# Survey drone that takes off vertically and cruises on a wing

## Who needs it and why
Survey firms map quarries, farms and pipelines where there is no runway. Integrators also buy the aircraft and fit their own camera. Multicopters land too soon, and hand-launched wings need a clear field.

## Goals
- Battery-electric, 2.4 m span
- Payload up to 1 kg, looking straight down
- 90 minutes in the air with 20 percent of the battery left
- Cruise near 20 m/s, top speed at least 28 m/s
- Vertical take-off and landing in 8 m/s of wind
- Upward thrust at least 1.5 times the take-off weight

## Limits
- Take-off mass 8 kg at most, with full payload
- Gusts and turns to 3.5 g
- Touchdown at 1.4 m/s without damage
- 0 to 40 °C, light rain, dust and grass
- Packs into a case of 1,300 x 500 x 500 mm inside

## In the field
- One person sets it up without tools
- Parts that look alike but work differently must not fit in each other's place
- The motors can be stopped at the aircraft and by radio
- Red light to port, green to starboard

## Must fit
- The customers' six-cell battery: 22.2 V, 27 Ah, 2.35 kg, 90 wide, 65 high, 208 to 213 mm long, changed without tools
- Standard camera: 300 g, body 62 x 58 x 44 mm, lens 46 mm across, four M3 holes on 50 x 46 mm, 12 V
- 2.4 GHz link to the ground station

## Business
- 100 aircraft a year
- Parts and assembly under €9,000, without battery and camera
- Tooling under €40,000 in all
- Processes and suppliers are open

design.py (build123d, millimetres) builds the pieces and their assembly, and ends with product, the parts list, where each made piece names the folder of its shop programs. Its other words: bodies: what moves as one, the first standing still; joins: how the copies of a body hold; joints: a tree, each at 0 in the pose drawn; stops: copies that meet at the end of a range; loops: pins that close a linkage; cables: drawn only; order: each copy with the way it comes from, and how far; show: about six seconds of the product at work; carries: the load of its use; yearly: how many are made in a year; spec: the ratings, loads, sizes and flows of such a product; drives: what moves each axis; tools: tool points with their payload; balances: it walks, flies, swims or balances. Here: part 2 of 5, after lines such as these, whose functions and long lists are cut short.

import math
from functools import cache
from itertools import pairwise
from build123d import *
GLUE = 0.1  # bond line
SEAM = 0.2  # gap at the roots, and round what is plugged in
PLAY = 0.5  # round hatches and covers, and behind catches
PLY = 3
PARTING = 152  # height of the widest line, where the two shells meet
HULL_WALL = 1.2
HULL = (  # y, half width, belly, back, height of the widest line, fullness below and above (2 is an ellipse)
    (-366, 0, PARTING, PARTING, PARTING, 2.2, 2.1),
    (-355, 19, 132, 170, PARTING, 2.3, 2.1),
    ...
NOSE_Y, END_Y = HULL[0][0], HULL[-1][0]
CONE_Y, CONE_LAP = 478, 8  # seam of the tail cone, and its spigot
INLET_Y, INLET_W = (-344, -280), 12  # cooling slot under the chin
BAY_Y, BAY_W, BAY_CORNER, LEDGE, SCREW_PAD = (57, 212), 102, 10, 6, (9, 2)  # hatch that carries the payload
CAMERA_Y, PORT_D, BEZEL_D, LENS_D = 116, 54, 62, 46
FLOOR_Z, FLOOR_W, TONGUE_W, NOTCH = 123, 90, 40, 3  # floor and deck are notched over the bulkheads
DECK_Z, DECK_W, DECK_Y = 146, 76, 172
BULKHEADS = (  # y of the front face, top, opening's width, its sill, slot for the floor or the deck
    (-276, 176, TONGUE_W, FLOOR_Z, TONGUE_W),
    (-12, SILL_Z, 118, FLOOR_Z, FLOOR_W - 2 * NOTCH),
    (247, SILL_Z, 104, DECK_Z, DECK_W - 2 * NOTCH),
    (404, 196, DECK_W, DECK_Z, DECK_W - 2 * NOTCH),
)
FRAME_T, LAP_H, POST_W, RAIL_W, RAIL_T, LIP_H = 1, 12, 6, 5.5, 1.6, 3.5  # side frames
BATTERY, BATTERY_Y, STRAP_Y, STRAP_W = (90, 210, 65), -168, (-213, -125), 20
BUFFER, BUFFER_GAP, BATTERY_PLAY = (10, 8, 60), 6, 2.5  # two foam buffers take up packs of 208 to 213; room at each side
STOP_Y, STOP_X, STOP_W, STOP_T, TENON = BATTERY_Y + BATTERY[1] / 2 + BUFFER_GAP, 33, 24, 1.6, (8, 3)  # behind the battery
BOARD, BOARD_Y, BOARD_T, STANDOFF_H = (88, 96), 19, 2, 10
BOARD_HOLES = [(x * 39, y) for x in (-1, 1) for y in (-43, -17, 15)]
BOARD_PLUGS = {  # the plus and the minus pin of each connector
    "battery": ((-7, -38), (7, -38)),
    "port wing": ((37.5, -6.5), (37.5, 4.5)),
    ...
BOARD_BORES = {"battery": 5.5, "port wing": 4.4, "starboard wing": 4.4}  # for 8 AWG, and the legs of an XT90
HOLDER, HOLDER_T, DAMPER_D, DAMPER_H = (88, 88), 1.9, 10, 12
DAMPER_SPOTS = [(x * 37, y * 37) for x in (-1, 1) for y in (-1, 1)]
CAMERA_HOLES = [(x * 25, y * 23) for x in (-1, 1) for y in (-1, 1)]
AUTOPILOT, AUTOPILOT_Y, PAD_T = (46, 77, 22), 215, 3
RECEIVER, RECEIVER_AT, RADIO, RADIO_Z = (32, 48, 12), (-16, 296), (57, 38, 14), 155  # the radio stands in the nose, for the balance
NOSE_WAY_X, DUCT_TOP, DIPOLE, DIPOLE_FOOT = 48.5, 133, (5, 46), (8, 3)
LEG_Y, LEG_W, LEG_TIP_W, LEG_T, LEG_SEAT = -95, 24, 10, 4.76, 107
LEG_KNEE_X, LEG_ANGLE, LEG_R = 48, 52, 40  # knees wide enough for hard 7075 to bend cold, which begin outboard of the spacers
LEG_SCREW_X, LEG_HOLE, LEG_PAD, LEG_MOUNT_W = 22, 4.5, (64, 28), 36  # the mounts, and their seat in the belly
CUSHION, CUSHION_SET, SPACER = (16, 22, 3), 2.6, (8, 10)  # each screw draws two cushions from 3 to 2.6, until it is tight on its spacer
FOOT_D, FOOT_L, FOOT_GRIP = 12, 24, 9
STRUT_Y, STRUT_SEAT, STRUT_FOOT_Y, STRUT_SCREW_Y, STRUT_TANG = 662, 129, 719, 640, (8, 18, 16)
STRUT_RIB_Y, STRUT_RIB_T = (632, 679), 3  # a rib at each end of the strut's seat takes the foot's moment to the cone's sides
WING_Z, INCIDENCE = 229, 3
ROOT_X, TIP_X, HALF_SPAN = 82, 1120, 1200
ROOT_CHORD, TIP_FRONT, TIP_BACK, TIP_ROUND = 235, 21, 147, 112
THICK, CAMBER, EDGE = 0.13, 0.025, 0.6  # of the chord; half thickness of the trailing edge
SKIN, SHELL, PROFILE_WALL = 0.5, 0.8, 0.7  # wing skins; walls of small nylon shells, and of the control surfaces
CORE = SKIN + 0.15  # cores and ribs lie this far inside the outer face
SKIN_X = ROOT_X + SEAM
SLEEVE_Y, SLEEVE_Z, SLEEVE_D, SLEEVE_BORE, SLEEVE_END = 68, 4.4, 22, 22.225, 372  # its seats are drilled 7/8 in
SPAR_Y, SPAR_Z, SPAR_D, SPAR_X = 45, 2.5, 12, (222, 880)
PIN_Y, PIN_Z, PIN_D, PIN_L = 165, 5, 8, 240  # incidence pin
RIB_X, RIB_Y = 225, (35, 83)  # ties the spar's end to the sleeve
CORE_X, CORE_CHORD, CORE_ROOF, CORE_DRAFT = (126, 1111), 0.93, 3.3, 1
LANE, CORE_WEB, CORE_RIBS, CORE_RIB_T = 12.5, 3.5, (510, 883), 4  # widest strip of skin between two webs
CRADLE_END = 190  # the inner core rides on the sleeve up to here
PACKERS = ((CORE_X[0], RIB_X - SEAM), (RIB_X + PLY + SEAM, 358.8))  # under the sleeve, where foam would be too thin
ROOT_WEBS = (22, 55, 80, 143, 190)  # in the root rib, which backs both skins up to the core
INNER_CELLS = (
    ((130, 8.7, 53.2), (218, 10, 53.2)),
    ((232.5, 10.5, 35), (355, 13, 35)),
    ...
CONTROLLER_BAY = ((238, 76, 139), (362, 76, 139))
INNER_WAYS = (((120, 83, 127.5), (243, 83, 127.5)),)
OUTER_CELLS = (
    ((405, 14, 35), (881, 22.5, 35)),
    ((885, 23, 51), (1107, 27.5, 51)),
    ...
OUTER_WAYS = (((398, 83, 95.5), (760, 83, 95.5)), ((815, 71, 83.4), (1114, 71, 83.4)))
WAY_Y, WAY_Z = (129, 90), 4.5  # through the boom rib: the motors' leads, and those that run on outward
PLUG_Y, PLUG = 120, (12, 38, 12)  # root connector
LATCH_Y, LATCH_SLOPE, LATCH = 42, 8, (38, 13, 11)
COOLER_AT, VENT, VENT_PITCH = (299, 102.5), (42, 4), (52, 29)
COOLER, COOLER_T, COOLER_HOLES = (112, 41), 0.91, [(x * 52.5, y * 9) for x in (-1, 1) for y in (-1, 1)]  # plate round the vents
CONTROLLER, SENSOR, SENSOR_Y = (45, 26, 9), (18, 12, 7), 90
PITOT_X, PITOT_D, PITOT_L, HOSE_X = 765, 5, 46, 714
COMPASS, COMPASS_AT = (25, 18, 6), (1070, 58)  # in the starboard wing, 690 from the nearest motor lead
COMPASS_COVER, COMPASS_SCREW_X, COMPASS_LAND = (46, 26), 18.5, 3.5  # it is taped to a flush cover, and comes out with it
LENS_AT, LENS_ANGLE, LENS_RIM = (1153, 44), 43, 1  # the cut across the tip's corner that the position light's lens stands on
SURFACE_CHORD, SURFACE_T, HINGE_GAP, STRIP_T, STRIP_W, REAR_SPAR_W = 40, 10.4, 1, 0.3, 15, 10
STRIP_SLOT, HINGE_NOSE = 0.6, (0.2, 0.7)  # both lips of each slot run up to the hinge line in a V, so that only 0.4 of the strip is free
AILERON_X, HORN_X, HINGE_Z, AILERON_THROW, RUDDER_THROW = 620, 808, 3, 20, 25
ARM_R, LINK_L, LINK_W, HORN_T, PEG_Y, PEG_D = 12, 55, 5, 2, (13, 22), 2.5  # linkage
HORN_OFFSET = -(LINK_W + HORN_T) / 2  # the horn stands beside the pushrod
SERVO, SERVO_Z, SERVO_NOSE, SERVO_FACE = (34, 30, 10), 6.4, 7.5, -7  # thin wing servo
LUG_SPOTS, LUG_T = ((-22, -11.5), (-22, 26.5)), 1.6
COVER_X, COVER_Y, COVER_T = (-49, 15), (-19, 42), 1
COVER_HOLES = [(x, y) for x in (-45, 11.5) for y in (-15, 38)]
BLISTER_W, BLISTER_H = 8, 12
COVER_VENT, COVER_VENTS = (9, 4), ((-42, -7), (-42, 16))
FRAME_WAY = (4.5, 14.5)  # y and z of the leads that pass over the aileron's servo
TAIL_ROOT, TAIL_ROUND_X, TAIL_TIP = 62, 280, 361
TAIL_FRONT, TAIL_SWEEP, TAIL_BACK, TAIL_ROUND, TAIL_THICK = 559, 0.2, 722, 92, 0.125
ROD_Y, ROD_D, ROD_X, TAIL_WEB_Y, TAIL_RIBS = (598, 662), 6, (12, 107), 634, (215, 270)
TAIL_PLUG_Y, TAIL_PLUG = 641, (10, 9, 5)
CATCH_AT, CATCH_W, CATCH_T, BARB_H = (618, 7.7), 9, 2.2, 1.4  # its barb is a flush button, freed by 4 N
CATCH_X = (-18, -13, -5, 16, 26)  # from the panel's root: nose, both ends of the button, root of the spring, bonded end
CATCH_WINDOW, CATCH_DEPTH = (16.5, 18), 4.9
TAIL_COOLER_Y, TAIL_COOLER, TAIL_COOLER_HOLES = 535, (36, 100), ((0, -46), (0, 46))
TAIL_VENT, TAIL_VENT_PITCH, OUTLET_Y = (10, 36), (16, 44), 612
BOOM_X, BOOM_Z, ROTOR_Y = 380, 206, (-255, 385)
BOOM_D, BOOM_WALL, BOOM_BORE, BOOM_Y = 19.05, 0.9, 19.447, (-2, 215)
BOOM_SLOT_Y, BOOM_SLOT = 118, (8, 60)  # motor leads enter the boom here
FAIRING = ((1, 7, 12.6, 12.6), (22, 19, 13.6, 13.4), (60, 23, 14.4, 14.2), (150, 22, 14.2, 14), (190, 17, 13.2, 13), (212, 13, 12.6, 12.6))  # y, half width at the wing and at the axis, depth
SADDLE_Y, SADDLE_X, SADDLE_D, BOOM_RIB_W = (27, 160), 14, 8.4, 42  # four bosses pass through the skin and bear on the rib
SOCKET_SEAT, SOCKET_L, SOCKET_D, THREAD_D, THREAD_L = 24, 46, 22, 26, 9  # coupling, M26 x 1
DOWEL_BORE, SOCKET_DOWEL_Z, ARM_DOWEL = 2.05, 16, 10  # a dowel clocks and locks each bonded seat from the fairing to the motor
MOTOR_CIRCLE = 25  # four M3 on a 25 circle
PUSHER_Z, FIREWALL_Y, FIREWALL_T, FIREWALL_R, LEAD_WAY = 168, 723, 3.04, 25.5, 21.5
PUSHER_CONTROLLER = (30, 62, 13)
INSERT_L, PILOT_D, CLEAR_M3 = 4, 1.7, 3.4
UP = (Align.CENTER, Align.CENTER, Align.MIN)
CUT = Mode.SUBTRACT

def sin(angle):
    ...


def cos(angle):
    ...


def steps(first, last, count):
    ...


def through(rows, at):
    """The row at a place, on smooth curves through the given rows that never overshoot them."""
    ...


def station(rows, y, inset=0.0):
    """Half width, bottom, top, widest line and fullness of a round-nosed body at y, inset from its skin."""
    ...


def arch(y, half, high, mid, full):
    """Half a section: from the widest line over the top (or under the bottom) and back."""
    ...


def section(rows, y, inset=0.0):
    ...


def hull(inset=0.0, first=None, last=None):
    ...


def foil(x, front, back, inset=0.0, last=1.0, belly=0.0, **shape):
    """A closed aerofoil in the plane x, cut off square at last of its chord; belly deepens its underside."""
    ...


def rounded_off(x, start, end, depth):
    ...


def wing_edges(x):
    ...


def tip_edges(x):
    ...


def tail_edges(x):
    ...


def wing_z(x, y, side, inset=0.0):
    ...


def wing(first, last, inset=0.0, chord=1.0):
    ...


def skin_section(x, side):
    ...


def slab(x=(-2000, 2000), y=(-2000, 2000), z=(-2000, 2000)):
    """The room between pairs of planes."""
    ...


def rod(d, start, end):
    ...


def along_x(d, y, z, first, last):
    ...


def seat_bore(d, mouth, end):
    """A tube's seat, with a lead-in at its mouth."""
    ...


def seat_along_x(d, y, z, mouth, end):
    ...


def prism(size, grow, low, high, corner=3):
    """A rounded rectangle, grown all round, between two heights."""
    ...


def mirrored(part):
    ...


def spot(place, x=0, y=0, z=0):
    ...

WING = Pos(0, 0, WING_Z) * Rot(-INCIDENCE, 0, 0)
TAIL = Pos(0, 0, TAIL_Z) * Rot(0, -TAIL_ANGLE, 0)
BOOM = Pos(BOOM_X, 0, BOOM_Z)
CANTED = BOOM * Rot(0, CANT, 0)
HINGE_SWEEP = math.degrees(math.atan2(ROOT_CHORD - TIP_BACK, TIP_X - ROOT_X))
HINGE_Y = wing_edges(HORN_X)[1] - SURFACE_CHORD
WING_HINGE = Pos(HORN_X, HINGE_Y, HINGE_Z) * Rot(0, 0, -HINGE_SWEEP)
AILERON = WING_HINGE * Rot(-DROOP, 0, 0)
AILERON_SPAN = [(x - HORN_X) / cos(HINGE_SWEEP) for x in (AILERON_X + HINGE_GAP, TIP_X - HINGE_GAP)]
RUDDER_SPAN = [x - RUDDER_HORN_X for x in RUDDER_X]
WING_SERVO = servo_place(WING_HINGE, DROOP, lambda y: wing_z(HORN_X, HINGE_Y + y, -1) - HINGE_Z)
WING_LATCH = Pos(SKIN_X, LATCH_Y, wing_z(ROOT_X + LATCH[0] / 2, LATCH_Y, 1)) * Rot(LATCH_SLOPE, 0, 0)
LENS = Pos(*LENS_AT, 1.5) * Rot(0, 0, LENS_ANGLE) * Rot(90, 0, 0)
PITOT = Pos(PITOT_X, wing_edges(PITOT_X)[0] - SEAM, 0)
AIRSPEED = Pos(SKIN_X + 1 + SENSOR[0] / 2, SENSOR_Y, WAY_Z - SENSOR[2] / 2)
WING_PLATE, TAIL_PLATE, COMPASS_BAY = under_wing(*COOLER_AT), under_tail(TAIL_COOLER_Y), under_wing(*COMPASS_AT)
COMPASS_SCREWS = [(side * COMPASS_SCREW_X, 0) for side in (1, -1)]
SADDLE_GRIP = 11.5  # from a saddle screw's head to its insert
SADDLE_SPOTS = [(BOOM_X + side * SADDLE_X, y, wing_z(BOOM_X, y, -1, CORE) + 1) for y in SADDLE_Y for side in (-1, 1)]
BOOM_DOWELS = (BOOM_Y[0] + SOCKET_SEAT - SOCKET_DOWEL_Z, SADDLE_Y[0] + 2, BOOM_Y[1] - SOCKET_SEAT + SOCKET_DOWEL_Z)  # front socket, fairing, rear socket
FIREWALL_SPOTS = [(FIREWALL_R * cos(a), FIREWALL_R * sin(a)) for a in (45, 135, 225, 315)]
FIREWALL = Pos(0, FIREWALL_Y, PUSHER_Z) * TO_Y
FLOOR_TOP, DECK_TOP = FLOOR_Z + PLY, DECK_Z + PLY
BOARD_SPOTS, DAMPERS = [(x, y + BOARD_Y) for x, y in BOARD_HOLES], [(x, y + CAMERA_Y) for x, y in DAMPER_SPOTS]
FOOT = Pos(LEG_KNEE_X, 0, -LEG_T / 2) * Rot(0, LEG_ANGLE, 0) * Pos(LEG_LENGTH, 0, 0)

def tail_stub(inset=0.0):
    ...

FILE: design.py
def make_tail_cone():
    stub, room = tail_stub(), tail_stub(HULL_WALL)
    face, catch = TAIL_ROOT - SEAM, Pos(TAIL_ROOT, *CATCH_AT)
    slot, window = (-CATCH_W / 2 - PLAY, CATCH_W / 2 + PLAY), (CATCH_X[2] + PLAY - CATCH_WINDOW[0], CATCH_X[2] + PLAY)
    with BuildPart() as sockets:  # for the panel's rods, catch and plug
        for y in ROD_Y:
            add(along_x(ROD_D + 3, y, 0, 1, face - 1))
        add(catch * slab((window[0] - 1, -1), (-CATCH_WINDOW[1] / 2 - 1, CATCH_WINDOW[1] / 2 + 1), (-CATCH_DEPTH - 1, 1.9)))  # its floor stops the catch before it is overbent
        add(slab((face - TAIL_PLUG[0] + 1, face - 1), (TAIL_PLUG_Y - 6.5, TAIL_PLUG_Y + 6.5), (-4.5, 4.5)))
    with BuildPart() as bores:
        for y in ROD_Y:
            add(seat_along_x(ROD_D + SEAM, y, 0, face, ROD_X[0] - 1))
        add(catch * slab((CATCH_X[0], 1), slot, (-CATCH_DEPTH, CATCH_T / 2 + GLUE)))
        add(catch * slab(window, (-CATCH_WINDOW[1] / 2, CATCH_WINDOW[1] / 2), (-CATCH_DEPTH, 20)))  # for a fingertip
        add(slab((face - 14, face + 1), (TAIL_PLUG_Y - TAIL_PLUG[1] / 2 - GLUE, TAIL_PLUG_Y + TAIL_PLUG[1] / 2 + GLUE), (-TAIL_PLUG[2] / 2 - GLUE, TAIL_PLUG[2] / 2 + GLUE)))
    with BuildPart() as spigot:
        add(hull(HULL_WALL + 0.25, CONE_Y - CONE_LAP, CONE_Y + 2))
        add(hull(HULL_WALL / 2, CONE_Y + 0.5, CONE_Y + 4))
        add(hull(2 * HULL_WALL + 0.25, CONE_Y - CONE_LAP - 2, CONE_Y + 6), mode=CUT)
    with BuildPart() as inside:  # seat of the cooling plate, strut socket with its ribs, and motor frame
        add(TAIL_PLATE * prism(TAIL_COOLER, 2.5, -2, 3.2))
        for x, y in TAIL_COOLER_HOLES:
            add(TAIL_PLATE * rod(6, (x, y, 0), (x, y, 8)))
        add(slab((-7, 7), (STRUT_RIB_Y[0], STRUT_RIB_Y[1] + STRUT_RIB_T), (100, STRUT_SEAT + STRUT_TANG[2] + 2)))
        for y in STRUT_RIB_Y:
            add(slab((-50, 50), (y, y + STRUT_RIB_T), (100, STRUT_SEAT + STRUT_TANG[2] + 2)))
        add(slab((-50, 50), (FIREWALL_Y - 2.4, FIREWALL_Y), (100, 220)))
        for u, v in FIREWALL_SPOTS:
            add(FIREWALL * rod(9, (u, v, -8), (u, v, 0)))
        add(hull(HULL_WALL * 2 / 3, CONE_Y + 1, END_Y - 20), mode=Mode.INTERSECT)
    with BuildPart() as cone:
        add(hull(0, CONE_Y, END_Y))
        add([stub, stub.mirror(Plane.YZ)])
        add(hull(HULL_WALL, CONE_Y - 3, END_Y + 3), mode=CUT)
        add(room, mode=CUT)
        add(room.mirror(Plane.YZ), mode=CUT)
        add([spigot.part, inside.part])
        add([TAIL * sockets.part, (TAIL * sockets.part).mirror(Plane.YZ)])
        add([TAIL * bores.part, (TAIL * bores.part).mirror(Plane.YZ)], mode=CUT)
        with BuildSketch(Plane.XY.offset(STRUT_SEAT)):
            with Locations((0, STRUT_Y - 5)):
                SlotOverall(48, 15, rotation=90)
        extrude(amount=4.5)
        with Locations((0, STRUT_Y, STRUT_SEAT)):
            Box(STRUT_TANG[0] + SEAM, STRUT_TANG[1] + SEAM, STRUT_TANG[2] + 0.5, align=UP, mode=CUT)
        add(rod(4, (0, STRUT_SCREW_Y, STRUT_SEAT), (0, STRUT_SCREW_Y, STRUT_SEAT + 8)), mode=CUT)
        with BuildSketch(Plane.XY.offset(100)):
            with Locations((0, OUTLET_Y)):
                RectangleRounded(12, 30, 3)
        extrude(amount=STRUT_SEAT + 4 - 100, mode=CUT)
        add(TAIL_PLATE * prism(TAIL_COOLER, PLAY, -9, COOLER_T), mode=CUT)
        add(TAIL_PLATE * prism((PUSHER_CONTROLLER[0], TAIL_VENT[1] + TAIL_VENT_PITCH[1]), PLAY, -9, 9, 1), mode=CUT)
        for x, y in TAIL_COOLER_HOLES:
            add(TAIL_PLATE * rod(PILOT_D, (x, y, 0), (x, y, 9)), mode=CUT)
        add(FIREWALL * rod(38, (0, 0, -9), (0, 0, 1)), mode=CUT)
        add(FIREWALL * slab((-8, 8), (0, LEAD_WAY + 3), (-9, 1)), mode=CUT)  # the motor's leads
        for u, v in FIREWALL_SPOTS:
            add(FIREWALL * rod(4, (u, v, -6.5), (u, v, 1)), mode=CUT)
    return cone.part


def cooling_plate(size, holes, vents):
    """Carries controllers, sheds their heat, and comes out with them."""
    with BuildPart() as plate:
        with BuildSketch():
            RectangleRounded(*size, 3)
            add(vents, mode=CUT)
            with Locations(*holes):
                Circle(1.25, mode=CUT)
        extrude(amount=COOLER_T)
    return plate.part


def make_tail_cooling_plate():
    with BuildSketch() as vents:
        with GridLocations(*TAIL_VENT_PITCH, 2, 2):
            RectangleRounded(*TAIL_VENT, 2)
    return cooling_plate(TAIL_COOLER, TAIL_COOLER_HOLES, vents.sketch)


def make_wing_cooling_plate():
    with BuildSketch() as vents:
        with GridLocations(*VENT_PITCH, 2, 2):
            SlotOverall(*VENT)
    return cooling_plate(COOLER, COOLER_HOLES, vents.sketch)


def make_inlet_duct():
    length = INLET_Y[1] - INLET_Y[0]
    with BuildPart() as duct:
        with BuildSketch(Plane.XY.offset(100)):
            with Locations((0, sum(INLET_Y) / 2)):
                SlotOverall(length + 4, INLET_W + 4, rotation=90)
        extrude(amount=DUCT_TOP - 100)
        add(hull(HULL_WALL + 0.15, None, INLET_Y[1] + 30), mode=Mode.INTERSECT)
        with BuildSketch(Plane.XY.offset(100)):
            with Locations((0, sum(INLET_Y) / 2)):
                SlotOverall(length + 1, INLET_W + 1, rotation=90)
        extrude(amount=DUCT_TOP - 101.5, mode=CUT)
        with Locations(*[(0, y, DUCT_TOP - 2) for y in steps(INLET_Y[0] + 17, INLET_Y[1] - 7, 6)]):  # grille
            Box(INLET_W - 2, 4, 6, mode=CUT)
    return duct.part


def make_camera_bezel():
    belly = station(HULL, CAMERA_Y)[1]
    with BuildPart() as bezel:
        with Locations((0, CAMERA_Y, belly - 2)):
            Cylinder(BEZEL_D / 2, 6, align=UP)
        chamfer(bezel.edges().sort_by(Axis.Z)[0], 1)
        add(hull(-GLUE, CAMERA_Y - 50, CAMERA_Y + 50), mode=CUT)
        with Locations((0, CAMERA_Y, belly - 2)):
            Cylinder(PORT_D / 2 - GLUE, 7, align=UP)
            Cylinder(LENS_D / 2 + 2, 7, align=UP, mode=CUT)
    return bezel.part


def bulkhead(y, top, opening, seat, slot):
    """A U-shaped frame, drawn flat: its y is the height above the floor."""
    small = min((y, y + PLY), key=lambda at: station(HULL, at)[0])
    outline = Plane((0, small, 0), x_dir=(1, 0, 0), z_dir=(0, -1, 0)).to_local_coords(Face(section(HULL, small, HULL_WALL + GLUE)))
    with BuildPart() as frame:
        with BuildSketch():
            add(outline)
            with Locations((0, top)):
                Rectangle(200, 100, align=(Align.CENTER, Align.MIN), mode=CUT)
            with Locations((0, seat)):
                Rectangle(slot + SEAM, 200, align=(Align.CENTER, Align.MIN), mode=CUT)
            if opening > slot:
                with Locations((0, seat + PLY + 1)):
                    RectangleRounded(opening, 200, min(12, (opening - slot) / 2 - 1), align=(Align.CENTER, Align.MIN), mode=CUT)
            if seat > FLOOR_Z:
                with Locations((0, seat - 12)):  # way for cooling air and the pusher's leads
                    SlotOverall(50, 12, mode=CUT)
        extrude(amount=PLY, dir=(0, 0, 1))
    return frame.part


def make_nose_bulkhead():
    with BuildPart() as frame:
        add(bulkhead(*BULKHEADS[0]))
        with BuildSketch():
            with Locations((-NOSE_WAY_X, PARTING)):  # the radio's leads
                SlotOverall(11, 5, rotation=90)
        extrude(amount=PLY, mode=CUT)
    return frame.part


def make_front_bulkhead():
    return bulkhead(*BULKHEADS[1])


def make_rear_bulkhead():
    return bulkhead(*BULKHEADS[2])


def make_deck_bulkhead():
    return bulkhead(*BULKHEADS[3])


def notches(width, *bulkheads):
    """The plan of the notches by which a floor sets its bulkheads."""
    with BuildSketch() as plan:
        with Locations(*[(side * width / 2, row[0] + PLY / 2) for row in bulkheads for side in (-1, 1)]):
            Rectangle(2 * NOTCH, PLY + SEAM)
    return plan.sketch


def make_floor():
    front, back = BULKHEADS[0][0], BAY_Y[0] + LEDGE
    shoulder, cuts = front + PLY + GLUE, notches(FLOOR_W, BULKHEADS[1])
    with BuildPart() as floor:
        with BuildSketch():
            side = [(TONGUE_W / 2, front), (TONGUE_W / 2, shoulder), (TONGUE_W / 2 + NOTCH, shoulder), (FLOOR_W / 2, front + 48), (FLOOR_W / 2, back)]
            Polygon(*side, *[(-x, y) for x, y in side[::-1]], align=None)
            add(cuts, mode=CUT)
            with Locations(*[(0, y) for y in (-222, -165, -46)]):
                RectangleRounded(42, 46, 10, mode=CUT)
            with Locations((0, 24)):
                RectangleRounded(58, 52, 10, mode=CUT)
            with Locations(*[(x, STOP_Y + TENON[1] / 2) for x in (STOP_X, -STOP_X)]):
                Rectangle(TENON[0] + 2 * SEAM, TENON[1] + 2 * SEAM, mode=CUT)
            with Locations((LEG_SCREW_X, LEG_Y), (-LEG_SCREW_X, LEG_Y)):  # the leg screws' tips rise into these
                Circle(3, mode=CUT)
            with Locations(*BOARD_SPOTS):
                Circle(CLEAR_M3 / 2, mode=CUT)
        extrude(amount=PLY)
    return floor.part


def make_deck():
    back, cuts = BULKHEADS[3][0] + PLY, notches(DECK_W, *BULKHEADS[2:])
    with BuildPart() as deck:
        with BuildSketch():
            with Locations((0, (DECK_Y + back) / 2)):
                RectangleRounded(DECK_W, back - DECK_Y, 2)
            add(cuts, mode=CUT)
            with Locations((0, AUTOPILOT_Y - 3)):
                RectangleRounded(22, 44, 5, mode=CUT)
            with Locations((0, 263), (0, 327)):
                SlotOverall(44, 7, mode=CUT)
            with Locations((19, RECEIVER_AT[1])):
                RectangleRounded(22, 40, 5, mode=CUT)
            with Locations((0, 367)):
                RectangleRounded(56, 56, 10, mode=CUT)
        extrude(amount=PLY)
    return deck.part


def make_payload_holder():
    with BuildPart() as holder:
        with BuildSketch():
            RectangleRounded(*HOLDER, 7)
            Circle(LENS_D / 2 + 1, mode=CUT)
            with Locations(*DAMPER_SPOTS, *CAMERA_HOLES):
                Circle(CLEAR_M3 / 2, mode=CUT)
            with GridLocations(74, 0, 2, 1):
                SlotOverall(50, 7, rotation=90, mode=CUT)
            with GridLocations(0, 72, 1, 2):
                SlotOverall(50, 8, mode=CUT)
        extrude(amount=HOLDER_T)
    return holder.part


def make_damping_pad():
    with BuildPart() as pad:
        with BuildSketch():
            RectangleRounded(AUTOPILOT[0] - 2, AUTOPILOT[1] - 2, 4)
            RectangleRounded(AUTOPILOT[0] - 22, AUTOPILOT[1] - 26, 4, mode=CUT)
        extrude(amount=PAD_T)
    return pad.part


def make_power_board():
    with BuildPart() as board:
        with BuildSketch():
            RectangleRounded(*BOARD, 3)
            with Locations(*BOARD_HOLES):
                Circle(1.6, mode=CUT)
            for plug, d in BOARD_BORES.items():
                with Locations(*BOARD_PLUGS[plug]):
                    Circle(d / 2, mode=CUT)
        extrude(amount=BOARD_T)
    return board.part


def make_firewall():
    with BuildPart() as firewall:
        with BuildSketch() as cross:
            Circle(18.5)
            for angle in (45, 135):
                SlotOverall(2 * FIREWALL_R + 9, 9, rotation=angle)
            fillet([v for v in cross.vertices() if abs(Vector(v).length - 18.5) < 0.01 and abs(v.Y) > 1], 3)
            Circle(5.5, mode=CUT)
            with Locations(*FIREWALL_SPOTS):
                Circle(CLEAR_M3 / 2, mode=CUT)
            with PolarLocations(MOTOR_CIRCLE / 2, 4):
                Circle(CLEAR_M3 / 2, mode=CUT)
        extrude(amount=FIREWALL_T)
    return firewall.part


# ---------------------------------------------------------------- Legs

def make_leg_mount():
    """A frame that runs up both sides to the side frames, so that a landing on one foot goes into the shell's walls in shear."""
    ends, face, inside = (LEG_Y - 40, LEG_Y + 40), HULL_WALL + 0.15, BATTERY[0] / 2 + BATTERY_PLAY
    seat, ledge = LEG_SEAT + CUSHION_SET, LEG_SEAT + SPACER[1] - CUSHION_SET
    with BuildPart() as pocket:
        add(slab((inside + 1.2, 99), (LEG_Y - LEG_MOUNT_W / 2 + 2, LEG_Y + LEG_MOUNT_W / 2 - 2), (FLOOR_TOP, PARTING)))
        add(slab((0, 99), (LEG_Y - LEG_MOUNT_W / 2 + 2, LEG_Y + LEG_MOUNT_W / 2 - 2), (FLOOR_TOP + 4, PARTING)))
        add(hull(face + FRAME_T, *ends), mode=Mode.INTERSECT)
    with BuildPart() as mount:
        add(slab((-99, 99), (LEG_Y - LEG_MOUNT_W / 2, LEG_Y + LEG_MOUNT_W / 2), (100, PARTING - LAP_H / 2 - SEAM)))
        add(hull(face, *ends), mode=Mode.INTERSECT)
        with BuildSketch(Plane.XZ.offset(-LEG_Y)):
            side = [(inside, FLOOR_Z), (inside, FLOOR_TOP + 4), (inside + 26, PARTING - 2)]
            Polygon(*side, *[(-x, z) for x, z in side[::-1]], align=None)
        extrude(amount=LEG_MOUNT_W, both=True, mode=CUT)
        add([pocket.part, pocket.part.mirror(Plane.YZ)], mode=CUT)
        add(Pos(0, LEG_Y) * prism(LEG_PAD, 0, seat, seat + 4, 2))
        add(Pos(0, LEG_Y) * prism((LEG_SCREW_X - 2, CUSHION[1]), 0, ledge, FLOOR_Z + 1), mode=CUT)
        for x in (LEG_SCREW_X, -LEG_SCREW_X):
            add(Pos(x, LEG_Y) * prism(CUSHION, PLAY, ledge, FLOOR_Z + 1), mode=CUT)
            add(rod(SPACER[0] + 2 * PLAY, (x, LEG_Y, LEG_SEAT), (x, LEG_Y, FLOOR_Z)), mode=CUT)
    return mount.part


def leg_block(thick, hole):
    with BuildPart() as block:
        add(prism(CUSHION, 0, 0, thick))
        Hole(hole / 2)
    return block.part


def make_leg_plate():
    return leg_block(LEG_T, 4)


def make_leg_cushion():
    return leg_block(CUSHION[2], SPACER[0] + SEAM)


def leg_plan(along=lambda x: x):
    """The bow's outline from above, or laid flat if along gives the length from its middle; a lobe makes up for each hole."""
    taper = FOOT.position.X - FOOT_GRIP * cos(LEG_ANGLE) - LEG_T / 2
    half = lambda x: (LEG_W + (LEG_TIP_W - LEG_W) * min(max(x - LEG_SCREW_X, 0) / (taper - LEG_SCREW_X), 1)) / 2
    edge = [(along(x), half(x)) for x in (LEG_SCREW_X, LEG_KNEE_X, taper, FOOT.position.X + LEG_T)]
    side = [(-x, y) for x, y in edge[::-1]] + edge
    with BuildSketch() as plan:
        Polygon(*[(x, -y) for x, y in side], *side[::-1], align=None)
        with GridLocations(2 * LEG_SCREW_X, 0, 2, 1):
            Circle((LEG_W + LEG_HOLE) / 2)
        fillet([v for v in plan.vertices() if 5 < abs(abs(v.X) - LEG_SCREW_X) < 12], 20)
    return plan.sketch


def make_leg_bow():
    tip, plan = FOOT.position, leg_plan()
    with BuildPart() as bow:
        with BuildSketch(Plane.XZ):
            with BuildLine():
                FilletPolyline((-tip.X, tip.Z), (-LEG_KNEE_X, -LEG_T / 2), (LEG_KNEE_X, -LEG_T / 2), (tip.X, tip.Z), radius=LEG_R + LEG_T / 2)
            trace(line_width=LEG_T)
        extrude(amount=LEG_W, both=True)
        extrude(plan, amount=LEG_SEAT, both=True, mode=Mode.INTERSECT)
        with GridLocations(2 * LEG_SCREW_X, 0, 2, 1):
            Hole(LEG_HOLE / 2)
    return bow.part


def make_foot():
    with BuildPart() as foot:
        with BuildSketch(Plane.XZ):
            with Locations((-FOOT_GRIP, 0)):
                Rectangle(FOOT_GRIP, LEG_T + 4, align=(Align.MIN, Align.CENTER))
            Circle(FOOT_D / 2)
        extrude(amount=FOOT_L / 2, both=True)
        fillet(foot.faces().filter_by(Axis.Y).edges().filter_by(GeomType.CIRCLE), 1.2)
        Box(2 * FOOT_GRIP, LEG_TIP_W, LEG_T, align=(Align.MAX, Align.CENTER, Align.CENTER), mode=CUT)
    return foot.part


def make_tail_strut():
    run = STRUT_FOOT_Y - STRUT_Y
    rows = ((0, 0, 7, 17), (10, 4, 6, 13), (26, 11, 5.2, 10), (70, 0.54 * run, 4.8, 8.5), (STRUT_SEAT - 6, run - 2.5, 4.6, 7.6), (STRUT_SEAT, run, 4.2, 7))  # depth, y, half sizes
    with BuildPart() as strut:
        for depth in (2, 7, 14, 26, 45, 70, 95, 112, 121, 125.5, 128, STRUT_SEAT):
            y, a, b = through(rows, depth)
            with BuildSketch(Plane.XY.offset(-depth)):
                with Locations((0, y)):
                    Ellipse(a - 0.2, b)
        loft()
        with BuildSketch():
            with Locations((0, -5)):
                SlotOverall(48, 15, rotation=90)
        extrude(amount=-3)
        Box(*STRUT_TANG, align=UP)
        chamfer(strut.edges().group_by(Axis.Z)[-1], 0.8)
        with Locations((0, STRUT_SCREW_Y - STRUT_Y, 0)):
            Cylinder(CLEAR_M3 / 2, 8, mode=CUT)
    return strut.part


# ---------------------------------------------------------------- Wings

def aileron_notch():
    """The plan of the cut that frees the aileron."""
    edge = lambda x: HINGE_Y - HINGE_GAP - (x - HORN_X) * math.tan(math.radians(HINGE_SWEEP))
    with BuildSketch() as notch:
        Polygon((AILERON_X, edge(AILERON_X)), (TIP_X + 20, edge(TIP_X + 20)), (TIP_X + 20, ROOT_CHORD), (AILERON_X, ROOT_CHORD), align=None)
        fillet(notch.vertices().group_by(Axis.X)[0].sort_by(Axis.Y)[0], 1.7)
    return notch.sketch


def skin_openings(side, pitot):
    """The plan of all that is routed out of a skin; the wing without the pitot probe has the compass."""
    notch = aileron_notch()
    with BuildSketch() as plan:
        add(notch)
        if pitot:
            with Locations((PITOT_X, PITOT.position.Y - 0.5)):
                Circle(PITOT_D / 2 + 1.5)
        if side > 0:
            with Locations((SKIN_X + LATCH[0] / 2 - 4, LATCH_Y + 0.6)):
                RectangleRounded(LATCH[0] + 10, LATCH[1] + 3, 1.7)
        else:
            middle = spot(WING_SERVO, sum(COVER_X) / 2, sum(COVER_Y) / 2)
            with Locations(middle[:2]):
                RectangleRounded(COVER_X[1] - COVER_X[0] + 2 * PLAY, COVER_Y[1] - COVER_Y[0] + 2 * PLAY, 4 + PLAY, rotation=-HINGE_SWEEP)
            with Locations(COOLER_AT):
                RectangleRounded(COOLER[0] + 2 * PLAY, COOLER[1] + 2 * PLAY, 3 + PLAY)
            with Locations((BOOM_X, BOOM_SLOT_Y)):
                SlotOverall(BOOM_SLOT[1], BOOM_SLOT[0] + 2, rotation=90)
            with Locations(*[p[:2] for p in SADDLE_SPOTS]):
                Circle(SADDLE_D / 2 + SEAM)
            if not pitot:
                with Locations(COMPASS_AT):
                    RectangleRounded(COMPASS_COVER[0] + 2 * PLAY, COMPASS_COVER[1] + 2 * PLAY, 3 + PLAY)
    return plan.sketch


@cache
def wing_skin(side, pitot):
    openings = skin_openings(side, pitot)
    with BuildPart() as skin:
        add(Solid.make_loft([skin_section(x, side) for x in steps(SKIN_X, TIP_X - GLUE, 8)]))
        extrude(openings, amount=40, both=True, mode=CUT)
    return skin.part


def make_port_upper_skin():
    return wing_skin(1, True)


def make_port_lower_skin():
    return wing_skin(-1, True)


def make_starboard_upper_skin():
    return mirrored(wing_skin(1, False))


def make_starboard_lower_skin():
    return mirrored(wing_skin(-1, False))


@cache
def make_port_root_rib():
    """A box that is open toward the core."""
    span = (SKIN_X, CORE_X[0] - SEAM)
    with BuildPart() as rib:
        add(slab(span))
        add(wing(SKIN_X + 2.4, CORE_X[0] + 4, CORE + SHELL, CORE_CHORD + 0.01), mode=CUT)
        add([slab(span, (y - SHELL / 2, y + SHELL / 2)) for y in ROOT_WEBS])
        add(along_x(SLEEVE_D + 3.4, SLEEVE_Y, SLEEVE_Z, SKIN_X, SKIN_X + 18))
        add(along_x(PIN_D + 3.4, PIN_Y, PIN_Z, SKIN_X, PIN_L / 2 + 5))
        add(slab((SKIN_X, SKIN_X + PLUG[0] - 2), (PLUG_Y - PLUG[1] / 2 - 2, PLUG_Y + PLUG[1] / 2 + 2), (WAY_Z - 8, WAY_Z + 8)))
        add(AIRSPEED * slab((-SENSOR[0] / 2, SENSOR[0] / 2), (-SENSOR[1] / 2 - 1.5, SENSOR[1] / 2 + 1.5), (-1.2, SENSOR[2] + 1.7)))
        add(WING_LATCH * slab((0, LATCH[0] + 2), (-LATCH[1] / 2 - 2, LATCH[1] / 2 + 2), (-LATCH[2] - 2, 5)))
        add(WING_LATCH * rod(6, (LATCH[0] - 4, 0, -LATCH[2] - 7), (LATCH[0] - 4, 0, -LATCH[2])))
        add(wing(ROOT_X - 2, PIN_L / 2 + 20, CORE, CORE_CHORD), mode=Mode.INTERSECT)
        add(seat_along_x(SLEEVE_BORE, SLEEVE_Y, SLEEVE_Z, SKIN_X + 18, 0), mode=CUT)
        add(seat_along_x(PIN_D + SEAM, PIN_Y, PIN_Z, SKIN_X, PIN_L / 2 + 3.5), mode=CUT)
        add(slab((0, 200), (PLUG_Y - PLUG[1] / 2 - GLUE, PLUG_Y + PLUG[1] / 2 + GLUE), (WAY_Z - PLUG[2] / 2 - GLUE, WAY_Z + PLUG[2] / 2 + GLUE)), mode=CUT)
        add(AIRSPEED * slab((-20, 20), (-SENSOR[1] / 2 - 0.3, SENSOR[1] / 2 + 0.3), (0, SENSOR[2] + PLAY)), mode=CUT)
        add(WING_LATCH * slab((-1, LATCH[0] + SEAM), (-LATCH[1] / 2 - SEAM, LATCH[1] / 2 + SEAM), (-LATCH[2], 9)), mode=CUT)
        add(WING_LATCH * rod(PILOT_D, (LATCH[0] - 4, 0, -LATCH[2] - 6), (LATCH[0] - 4, 0, 0)), mode=CUT)
    return rib.part


def make_starboard_root_rib():
    return mirrored(make_port_root_rib())


def make_inner_rib():
    """Drawn flat: its x runs aft and its y up."""
    outline = Plane.YZ.to_local_coords(Face(foil(0, *wing_edges(RIB_X + PLY), CORE, CORE_CHORD)))
    with BuildPart() as web:
        with BuildSketch():
            add(outline)
            with Locations((sum(RIB_Y) / 2, 0)):
                Rectangle(RIB_Y[1] - RIB_Y[0], 60, mode=Mode.INTERSECT)
            with Locations((SPAR_Y, SPAR_Z)):
                Circle(SPAR_D / 2 + GLUE, mode=CUT)
            with Locations((SLEEVE_Y, SLEEVE_Z)):
                Circle(SLEEVE_D / 2 + GLUE, mode=CUT)
        extrude(amount=PLY, dir=(0, 0, 1))
    return web.part


def packer(span):
    """Fills the gap between the sleeve and the lower skin. Drawn flat: its x runs along the span and its y up."""
    top = SLEEVE_Z - SLEEVE_D / 2 - GLUE / 2
    with BuildPart() as wedge:
        with BuildSketch():
            Polygon(*[(x, wing_z(x, SLEEVE_Y, -1, CORE)) for x in span], *[(x, top) for x in span[::-1]], align=None)
        extrude(amount=PLY)
    return wedge.part


def make_inner_packer():
    return packer(PACKERS[0])


def make_outer_packer():
    return packer(PACKERS[1])

CORE_LEAN, CORE_LOW, CORE_HIGH = math.tan(math.radians(CORE_DRAFT)), -14, 22


def groove(start, end, cover=None):
    """Runs along a core, right through it or under a roof that follows the upper skin."""
    sections = []
    for out, (x, front, back) in ((-1, start), (1, end)):
        if cover:
            roof = [(y, wing_z(x, y, 1, CORE) - cover, side) for y, side in zip(steps(front, back, 4), (-1, 0, 0, 0, 1))]
        else:
            roof = [(front, CORE_HIGH, -1), (back, CORE_HIGH, 1)]
        corners = [(front, CORE_LOW, -1), *roof, (back, CORE_LOW, 1)]
        sections.append(Wire.make_polygon([(x - out * CORE_LEAN * z, y - side * CORE_LEAN * z, z) for y, z, side in corners]))
    return Solid.make_loft(sections, ruled=True)


def lanes(start, end):
    """Webs divide a hollow into lanes no wider than LANE."""
    count = math.ceil(round((max(back - front for _, front, back in (start, end)) + CORE_WEB) / (LANE + CORE_WEB), 3))
    divided = lambda x, front, back: [(x, y, then - CORE_WEB) for y, then in pairwise(steps(front, back + CORE_WEB, count))]
    return list(zip(divided(*start), divided(*end)))


def grooves(cells, ways):
    """The core's ribs divide its cells; the leads' ways pass under them, a little narrower than their lanes."""
    hollows = [groove(*[(x, front + SEAM, back - SEAM) for x, front, back in lane], cover=CORE_ROOF + 0.5) for row in ways for lane in lanes(*row)]
    for start, end in cells:
        at = lambda x: [a + (b - a) * (x - start[0]) / (end[0] - start[0]) for a, b in zip(start, end)]
        places = [start[0], *[x + side * CORE_RIB_T / 2 for x in CORE_RIBS if start[0] < x < end[0] for side in (-1, 1)], end[0]]
        hollows += [groove(*lane) for first, last in zip(places[::2], places[1::2]) for lane in lanes(at(first), at(last))]
    return hollows


def pocket(x, y, top=CORE_HIGH, turn=0):
    """In a core's underside, or right through it, between pairs of planes."""
    with BuildPart() as room:
        for z in (top, CORE_LOW):
            with BuildSketch(Plane.XY.offset(z)):
                with Locations((sum(x) / 2, sum(y) / 2)):
                    Rectangle(x[1] - x[0] + 2 * CORE_LEAN * (top - z), y[1] - y[0] + 2 * CORE_LEAN * (top - z), rotation=turn)
        loft(ruled=True)
    return room.part


def tube_groove(d, y, z, first, last):
    """A core is laid on its tubes from above, and these grooves set it."""
    r = d / 2 + GLUE
    with BuildPart() as room:
        with BuildSketch(Plane.YZ.offset(first)):
            with BuildLine():
                top = CenterArc((y, z), r, CORE_DRAFT, 180 - 2 * CORE_DRAFT)
                foot = r * cos(CORE_DRAFT) + CORE_LEAN * ((top @ 0).Y - CORE_LOW)
                Polyline(top @ 1, (y - foot, CORE_LOW), (y + foot, CORE_LOW), top @ 0)
            make_face()
        extrude(amount=last - first)
    return room.part


def inner_core_hollows():
    last, half = BOOM_X - BOOM_RIB_W / 2 + 4, LANE / 2
    return [
        *grooves(INNER_CELLS, INNER_WAYS),
        groove(*CONTROLLER_BAY, cover=CORE_ROOF),
        tube_groove(SLEEVE_D, SLEEVE_Y, SLEEVE_Z, CORE_X[0] - 4, last),
        pocket((CRADLE_END, last + 1), (SLEEVE_Y - half, SLEEVE_Y + half)),
        tube_groove(SPAR_D, SPAR_Y, SPAR_Z, SPAR_X[0] - PLAY, last),
        pocket((RIB_X, RIB_X + PLY), (RIB_Y[0] - 1, RIB_Y[1] + 3)),
    ]


def outer_core_hollows(pitot):
    """The port core takes the pitot probe's mount and hose; the starboard one the compass in its frame."""
    x, y, _ = spot(WING_SERVO, sum(COVER_X) / 2, sum(COVER_Y) / 2 + 3)
    wide, long, nose = (COVER_X[1] - COVER_X[0]) / 2 + 1.8, (COVER_Y[1] - COVER_Y[0]) / 2 + 5.8, PITOT.position.Y
    hollows = [
        *grooves(OUTER_CELLS, OUTER_WAYS),
        tube_groove(SPAR_D, SPAR_Y, SPAR_Z, BOOM_X + BOOM_RIB_W / 2 - 4, SPAR_X[1] + PLAY),
        pocket((x - wide, x + wide), (y - long, y + long), turn=-HINGE_SWEEP),
        WING_HINGE * pocket((AILERON_SPAN[0] - 4.5, AILERON_SPAN[1]), (-REAR_SPAR_W, SURFACE_CHORD)),
    ]
    if pitot:
        hollows += [
            pocket((HOSE_X - 3, HOSE_X + 3), (SPAR_Y, WAY_Y[1]), WAY_Z),
            pocket((PITOT_X - 4, PITOT_X + 4), (nose, SPAR_Y), SPAR_Z),
            pocket((PITOT_X - 9, PITOT_X + 9), (nose - 5, nose + 11)),
        ]
    else:
        hollows.append(Pos(*COMPASS_AT) * pocket(*[(-size / 2 - COMPASS_LAND - SEAM, size / 2 + COMPASS_LAND + SEAM) for size in COMPASS_COVER], WAY_Z))
    return hollows


def core(first, last, hollows):
    """Moulded foam that fills the wing between two ribs."""
    back = lambda x: wing_edges(x)[0] * (1 - CORE_CHORD) + wing_edges(x)[1] * CORE_CHORD
    with BuildPart() as foam:
        for z in (CORE_LOW, 0, CORE_HIGH):
            lean = CORE_LEAN * abs(z)
            with BuildSketch(Plane.XY.offset(z)):
                Polygon((first + lean, -5), (last - lean, -5), *[(x, back(x) - lean) for x in (last - lean, first + lean)], align=None)
        loft(ruled=True)
        add(wing(first - 2, last + 2, CORE, CORE_CHORD + 0.02), mode=Mode.INTERSECT)
        for hollow in hollows:
            add(hollow, mode=CUT)
    return foam.part


@cache
def make_port_inner_core():
    return core(CORE_X[0], BOOM_X - BOOM_RIB_W / 2 - GLUE, inner_core_hollows())


def make_starboard_inner_core():
    return mirrored(make_port_inner_core())


def outer_core(pitot):
    return core(BOOM_X + BOOM_RIB_W / 2 + GLUE, CORE_X[1], outer_core_hollows(pitot))


def make_port_outer_core():
    return outer_core(True)


def make_starboard_outer_core():
    return mirrored(outer_core(False))


@cache
def make_port_boom_rib():
    first, last = BOOM_X - BOOM_RIB_W / 2, BOOM_X + BOOM_RIB_W / 2
    with BuildPart() as seat:  # of the cooling plate
        add(slab((-COOLER[0] / 2 - 3, first + 1 - COOLER_AT[0]), (-COOLER[1] / 2 - 4, COOLER[1] / 2 + 4), (SKIN + 0.3, 2.6)))
        add(prism(COOLER, PLAY, 0, COOLER_T), mode=CUT)
        with Locations(*[(x, y, 2) for x, y in COOLER_HOLES]):
            Cylinder(2.75, 6, align=UP)
            Cylinder(PILOT_D / 2, 20, mode=CUT)
        add(prism((CONTROLLER[0] + VENT_PITCH[0], VENT[1] + VENT_PITCH[1]), PLAY, 0, 9, 1), mode=CUT)
    with BuildPart() as rib:
        add(slab((first, last)))
        add(wing(first + 2, last - 2, CORE + 1, 0.86), mode=CUT)
        add(along_x(SLEEVE_D + 3, SLEEVE_Y, SLEEVE_Z, first, last))
        for x, y, _ in SADDLE_SPOTS:
            add(rod(10.6, (x, y, -20), (x, y, 30)))
        add(wing(first - 3, last + 3, CORE, 0.9), mode=Mode.INTERSECT)
        add(WING_PLATE * seat.part)
        add(seat_along_x(SLEEVE_BORE, SLEEVE_Y, SLEEVE_Z, first, SLEEVE_END), mode=CUT)
        add(along_x(SLEEVE_BORE, SLEEVE_Y, SLEEVE_Z, SLEEVE_END + 1.5, last + 1), mode=CUT)
        add(seat_along_x(SPAR_D + SEAM, SPAR_Y, SPAR_Z, last, first - 1), mode=CUT)
        with BuildSketch(Plane.YZ.offset(first - 1)):
            with Locations((WAY_Y[0], WAY_Z - 0.5)):
                SlotOverall(36, 11)
            with Locations((WAY_Y[1], WAY_Z)):
                SlotOverall(17, 8)
        extrude(amount=BOOM_RIB_W + 2, mode=CUT)
        with BuildSketch():
            with Locations((BOOM_X, BOOM_SLOT_Y)):
                SlotOverall(BOOM_SLOT[1], BOOM_SLOT[0] + 2, rotation=90)
        extrude(amount=-20, mode=CUT)
        for x, y, z in SADDLE_SPOTS:
            add(rod(4, (x, y, -20), (x, y, z + INSERT_L + 4)), mode=CUT)
    return rib.part


def make_starboard_boom_rib():
    return mirrored(make_port_boom_rib())


def fairing_body(inset=0.0):
    sections = []
    for y in steps(FAIRING[0][0] + 2 * inset, FAIRING[-1][0] - 2 * inset, 12):
        top, waist, deep = (v - inset for v in through(FAIRING, y))
        high = WING_Z - BOOM_Z + 2 + inset
        side = [(top + 1, high), (top, 12), (waist + 0.22 * (top - waist), 5.5), (waist, -1), (0.72 * waist, -0.72 * deep)]
        points = [Vector(x, y, z) for x, z in side + [(0, -deep)] + [(-x, z) for x, z in side[::-1]]]
        sections.append(Wire([Edge.make_spline(points, parameters=list(range(11))), Edge.make_line(points[-1], points[0])]))
    return WING.inverse() * BOOM * Solid.make_loft(sections)


@cache
def make_port_boom_fairing():
    axis = WING.inverse() * CANTED
    with BuildPart() as room:
        add(fairing_body(HULL_WALL))
        for y in SADDLE_Y:
            add(slab(y=(y - 6, y + 6)), mode=CUT)
    with BuildPart() as fairing:
        add(fairing_body())
        add(room.part, mode=CUT)
        add(wing(BOOM_X - 40, BOOM_X + 40, -GLUE), mode=CUT)
        add(slab(z=(-0.9, 50)), mode=CUT)
        for x, y, z in SADDLE_SPOTS:
            add(rod(SADDLE_D, (x, y, z - SADDLE_GRIP), (x, y, 0)) - wing(BOOM_X - 40, BOOM_X + 40, CORE, CORE_CHORD))
        for y, toward in zip(BOOM_Y, (1, -1)):
            add(axis * rod(SOCKET_D + 2 * SEAM, (0, y, 0), (0, y + toward * (SOCKET_SEAT + PLAY), 0)), mode=CUT)
        add(axis * seat_bore(BOOM_BORE, (0, BOOM_Y[0] + SOCKET_SEAT + PLAY, 0), (0, SADDLE_Y[1] - 6, 0)), mode=CUT)
        add(axis * seat_bore(BOOM_BORE, (0, SADDLE_Y[1] - 6, 0), (0, BOOM_Y[1], 0)), mode=CUT)
        add(axis * slab((-6, 6), (SADDLE_Y[0] + 6, BOOM_Y[1]), (0, 30)), mode=CUT)
        add(axis * rod(DOWEL_BORE, (0, BOOM_DOWELS[1], 0), (0, BOOM_DOWELS[1], 30)), mode=CUT)  # sets the cant
        for x, y, z in SADDLE_SPOTS:
            add(rod(CLEAR_M3, (x, y, -40), (x, y, 0)), mode=CUT)
            add(rod(6.2, (x, y, -40), (x, y, z - SADDLE_GRIP)), mode=CUT)
    return fairing.part


def make_starboard_boom_fairing():
    return mirrored(make_port_boom_fairing())


def tip_places(start, end, count=12):
    return [start + (end - start) * sin(a) / sin(84) for a in steps(0, 84, count)]


@cache
def tip_body():
    return Solid.make_loft([foil(x, *tip_edges(x)) for x in tip_places(TIP_X + GLUE, HALF_SPAN)])


@cache
def make_port_wing_tip():
    lap = 1 - (SURFACE_CHORD + 12) / (TIP_BACK - TIP_FRONT)
    with BuildPart() as room:
        add(Solid.make_loft([foil(x, *tip_edges(x), SHELL, 0.84) for x in steps(TIP_X + 2, TIP_X + 62, 6)]))
        add(LENS * slab(z=(-5, 50)), mode=CUT)
    with BuildPart() as tip:
        add(tip_body())
        add(wing(TIP_X - 8, TIP_X + 1, CORE, lap))
        add(room.part, mode=CUT)
        add(wing(TIP_X - 9, TIP_X + 4, CORE + 1.2, lap - 0.02), mode=CUT)
        add(LENS * slab(z=(0, 50)), mode=CUT)
        add(LENS * rod(4, (0, 0, -12), (0, 0, 1)), mode=CUT)
    return tip.part


def make_starboard_wing_tip():
    return mirrored(make_port_wing_tip())


@cache
def make_port_lens():
    with BuildPart() as lens:
        add(tip_body().transform_shape(Matrix(LENS.inverse().wrapped.Transformation())))
        add(slab(z=(-200, LENS_RIM)), mode=CUT)
        extrude(lens.faces().sort_by(Axis.Z)[0], amount=LENS_RIM - GLUE)
        Cone(2, 1.2, 4, align=UP, mode=CUT)
    return lens.part


def make_starboard_lens():
    return mirrored(make_port_lens())


def make_pitot_mount():
    with BuildPart() as mount:
        add(PITOT * slab((-9, 9), (-5, 11)))
        add(wing(PITOT_X - 15, PITOT_X + 15, CORE, 0.5), mode=Mode.INTERSECT)
        add(PITOT * rod(PITOT_D + SEAM, (0, -5, 0), (0, 20, 0)), mode=CUT)
    return mount.part


def make_compass_frame():
    """Bonded inside the starboard lower skin."""
    with BuildPart() as frame:
        add(prism(COMPASS_COVER, COMPASS_LAND, -1, COVER_T + 1.2))
        with Locations(*COMPASS_SCREWS):
            Cylinder(3, 7.5, align=UP)
            Cylinder(PILOT_D / 2, 7.5, align=UP, mode=CUT)
        add(prism(COMPASS_COVER, PLAY, -2, COVER_T), mode=CUT)
        add(prism(COMPASS, 2, -2, 9, 1), mode=CUT)
    with BuildPart() as trimmed:
        add(COMPASS_BAY * frame.part)
        add(wing(COMPASS_AT[0] - 35, COMPASS_AT[0] + 35, CORE, 0.8), mode=Mode.INTERSECT)
    return mirrored(trimmed.part)


def make_compass_cover():
    with BuildPart() as cover:
        add(prism(COMPASS_COVER, 0, 0, COVER_T))
        with Locations(*[(x, y, COVER_T) for x, y in COMPASS_SCREWS]):
            Hole(1.2)
    return cover.part


# ---------------------------------------------------------------- Servo bays, control surfaces and tail

def cover_prism(grow, low, high):
    with BuildPart() as prism:
        with BuildSketch(Plane.XY.offset(low)):
            with Locations((sum(COVER_X) / 2, sum(COVER_Y) / 2)):
                RectangleRounded(COVER_X[1] - COVER_X[0] + 2 * grow, COVER_Y[1] - COVER_Y[0] + 2 * grow, 4 + grow)
        extrude(amount=high - low)
    return prism.part


@cache
def servo_bay():
    """Walls, ledge and bosses round a servo, before they are trimmed to the skins."""
    with BuildPart() as bay:
        add(cover_prism(1.6, -3, 30))
        add(cover_prism(0.4, COVER_T + 1.5, 31), mode=CUT)
        add(cover_prism(-1.6, -4, 31), mode=CUT)
        with Locations(*[(x, y, 0) for x, y in COVER_HOLES]):
            Box(9, 9, 9, align=UP)
        for (x, y), wall in zip(LUG_SPOTS, COVER_Y):
            add(slab((x - 3, x + 3), sorted((y + math.copysign(3, y - wall), wall - math.copysign(1, y - wall))), (SERVO_Z + LUG_T / 2, 30)))
        add(cover_prism(1.6, -3, 30), mode=Mode.INTERSECT)
        with Locations(*COVER_HOLES):
            Cylinder(PILOT_D / 2, 7.5, align=UP, mode=CUT)
        with Locations(*LUG_SPOTS):
            Cylinder(PILOT_D / 2, SERVO_Z + 6.3, align=UP, mode=CUT)
        add(along_x(7, 12, SERVO_Z + 1, COVER_X[0] - 3, COVER_X[0] + 3), mode=CUT)
    return bay.part


@cache
def make_port_servo_frame():
    with BuildPart() as roof:  # backs the upper skin
        add(WING_SERVO * cover_prism(1, 10, 30))
        add(wing(HORN_X - 75, HORN_X + 35, CORE + SHELL, 0.8), mode=CUT)
    with BuildPart() as frame:
        add(WING_SERVO * servo_bay())
        add(roof.part)
        for x in (COVER_X[0] + 8, COVER_X[1] - 8):  # these stand on the rear spar, and set the linkage's length
            add(AILERON * slab((x - 2, x + 2), (-REAR_SPAR_W - 4, -REAR_SPAR_W - GLUE), (-2, 2)))
        add(wing(HORN_X - 70, HORN_X + 30, CORE, 0.8), mode=Mode.INTERSECT)
        add(WING_SERVO * cover_prism(PLAY, -5, COVER_T), mode=CUT)
        add(WING_SERVO * along_x(4, *FRAME_WAY, COVER_X[0] - 3, COVER_X[1] + 3), mode=CUT)  # the leads of the light and the compass
    return frame.part


def make_starboard_servo_frame():
    return mirrored(make_port_servo_frame())


@cache
def make_port_servo_cover():
    def blister(inset, last):
        rows = ((COVER_Y[0] + 2, 0.3), (-12, 0.72), (-5, 0.97), (5, 1), (COVER_Y[1] + 2, 0.94))
        places = steps(rows[0][0] + 2 * inset, last, 10)
        sizes = [(y, BLISTER_W * (0.5 + 0.5 * f) - inset, BLISTER_H * f - inset) for y in places for f in through(rows, y - inset)]
        curves = [arch(y, half, -deep - 0.5 - inset, 0.5 + inset, 3.4) for y, half, deep in sizes]
        return Solid.make_loft([Wire([c, Edge.make_line(c @ 1, c @ 0)]) for c in curves])

    with BuildPart() as cover:
        add(cover_prism(0, 0, COVER_T))
        add(blister(0, COVER_Y[1] - 0.5))
        add(blister(SHELL, COVER_Y[1] + 1), mode=CUT)
        with Locations(*COVER_HOLES):
            Hole(1.2, 3)
        with BuildSketch():
            with Locations(*COVER_VENTS):
                SlotOverall(*COVER_VENT)
        extrude(amount=COVER_T, mode=CUT)
    return cover.part


def make_starboard_servo_cover():
    return mirrored(make_port_servo_cover())


def surface_half(y):
    """Half the thickness of a control surface, y behind its hinge."""
    return EDGE + (SURFACE_T / 2 - EDGE) * (SURFACE_CHORD - y) / (SURFACE_CHORD - 2)


def surface_profile():
    """Outline and hollow of the control surfaces' section: (y, z) from the hinge."""
    slot, depth = STRIP_SLOT / 2, STRIP_W / 2 + 0.5
    outside = [(depth, slot), (HINGE_NOSE[0], slot), HINGE_NOSE, (2, SURFACE_T / 2), (SURFACE_CHORD, EDGE)]
    inside = [(depth + PROFILE_WALL, slot + PROFILE_WALL), (HINGE_NOSE[0] + PROFILE_WALL + SEAM, slot + PROFILE_WALL), (2.6, surface_half(2.6) - PROFILE_WALL), (36, surface_half(36) - PROFILE_WALL)]
    return [half + [(y, -z) for y, z in half[::-1]] for half in (outside, inside)]


def control_surface(span, mitre):
    outside, inside = surface_profile()
    with BuildPart() as surface:
        with BuildSketch(Plane.YZ.offset(span[0] - 10)):
            Polygon(*outside[::-1], align=None)
            Polygon(*inside[::-1], align=None, mode=CUT)
        extrude(amount=span[1] - span[0] + 20)
        for x, keep in zip(span, (Keep.TOP, Keep.BOTTOM)):
            split(bisect_by=Plane((x, 0, 0), z_dir=(cos(mitre), sin(mitre), 0)), keep=keep)
        with Locations(*[(HORN_OFFSET, y) for y in PEG_Y]):
            Cylinder(PEG_D / 2, 20, mode=CUT)
    return surface.part


def make_aileron():  # of even chord, so that one profile serves all four surfaces
    return control_surface(AILERON_SPAN, HINGE_SWEEP)


def make_ruddervator():
    return control_surface(RUDDER_SPAN, 0)


def hinge_strip(span):
    with BuildPart() as strip:
        Box(span[1] - span[0] - 6, STRIP_W, STRIP_T, align=UP)
    return strip.part


def make_aileron_hinge():
    return hinge_strip(AILERON_SPAN)


def make_ruddervator_hinge():
    return hinge_strip(RUDDER_SPAN)


def rear_spar_profile():
    nose, lip = HINGE_NOSE
    half = [(-STRIP_W / 2 - 0.5, STRIP_SLOT / 2), (-nose, STRIP_SLOT / 2), (-nose, lip), (-HINGE_GAP - 0.2, 5.2), (-REAR_SPAR_W, 6.1)]
    return half + [(y, -z - 0.3 * (z > 1)) for y, z in half[::-1]]


def make_rear_spar():  # closes the wing ahead of the aileron and holds the hinge
    with BuildPart() as spar:
        with BuildSketch(Plane.YZ):
            Polygon(*rear_spar_profile(), align=None)
        extrude(amount=(AILERON_SPAN[1] - AILERON_SPAN[0]) / 2 - 1, both=True)
    return spar.part


def make_horn():
    under = lambda y: -surface_half(y) - 0.05
    with BuildPart() as horn:
        with BuildSketch(Plane.YZ):
            Polygon((-2.5, -ARM_R + 1), (1, -ARM_R - 2.7), (26, under(26) - 1), (26, under(26)), (3, under(3)), align=None)
            with Locations((0, -ARM_R)):
                Circle(3)
                Circle(1.1, mode=CUT)
        extrude(amount=HORN_T / 2, both=True)
        with BuildSketch(Plane.YZ):
            Polygon((5, under(5)), (5, under(5) - 1.2), (26, under(26) - 1.2), (26, under(26)), align=None)
        extrude(amount=4, both=True)
        for y in PEG_Y:
            add(rod(PEG_D - GLUE, (0, y, under(y) - 0.5), (0, y, surface_half(y) - 0.15)))
    return horn.part


def tail_hollow(x, last, inset=SHELL, setback=0.0):
    """The inside of a panel or its tip, back to y = last; its nose stands further back where the edge sweeps round."""
    front = tail_edges(x)[0] + setback + rounded_off(x, TAIL_ROUND_X, TAIL_TIP, 6)
    return foil(x, front, TAIL_BACK, inset, (last - front) / (TAIL_BACK - front), thick=TAIL_THICK, camber=0)


def tail_room(places, last):
    return Solid.make_loft([tail_hollow(x, last) for x in places])


def window(x, y, high):
    """A slot through a rib, between two planes x."""
    with BuildPart() as opening:
        with BuildSketch(Plane.YZ.offset(x[0])):
            with Locations((sum(y) / 2, 0)):
                SlotOverall(y[1] - y[0], high)
        extrude(amount=x[1] - x[0])
    return opening.part
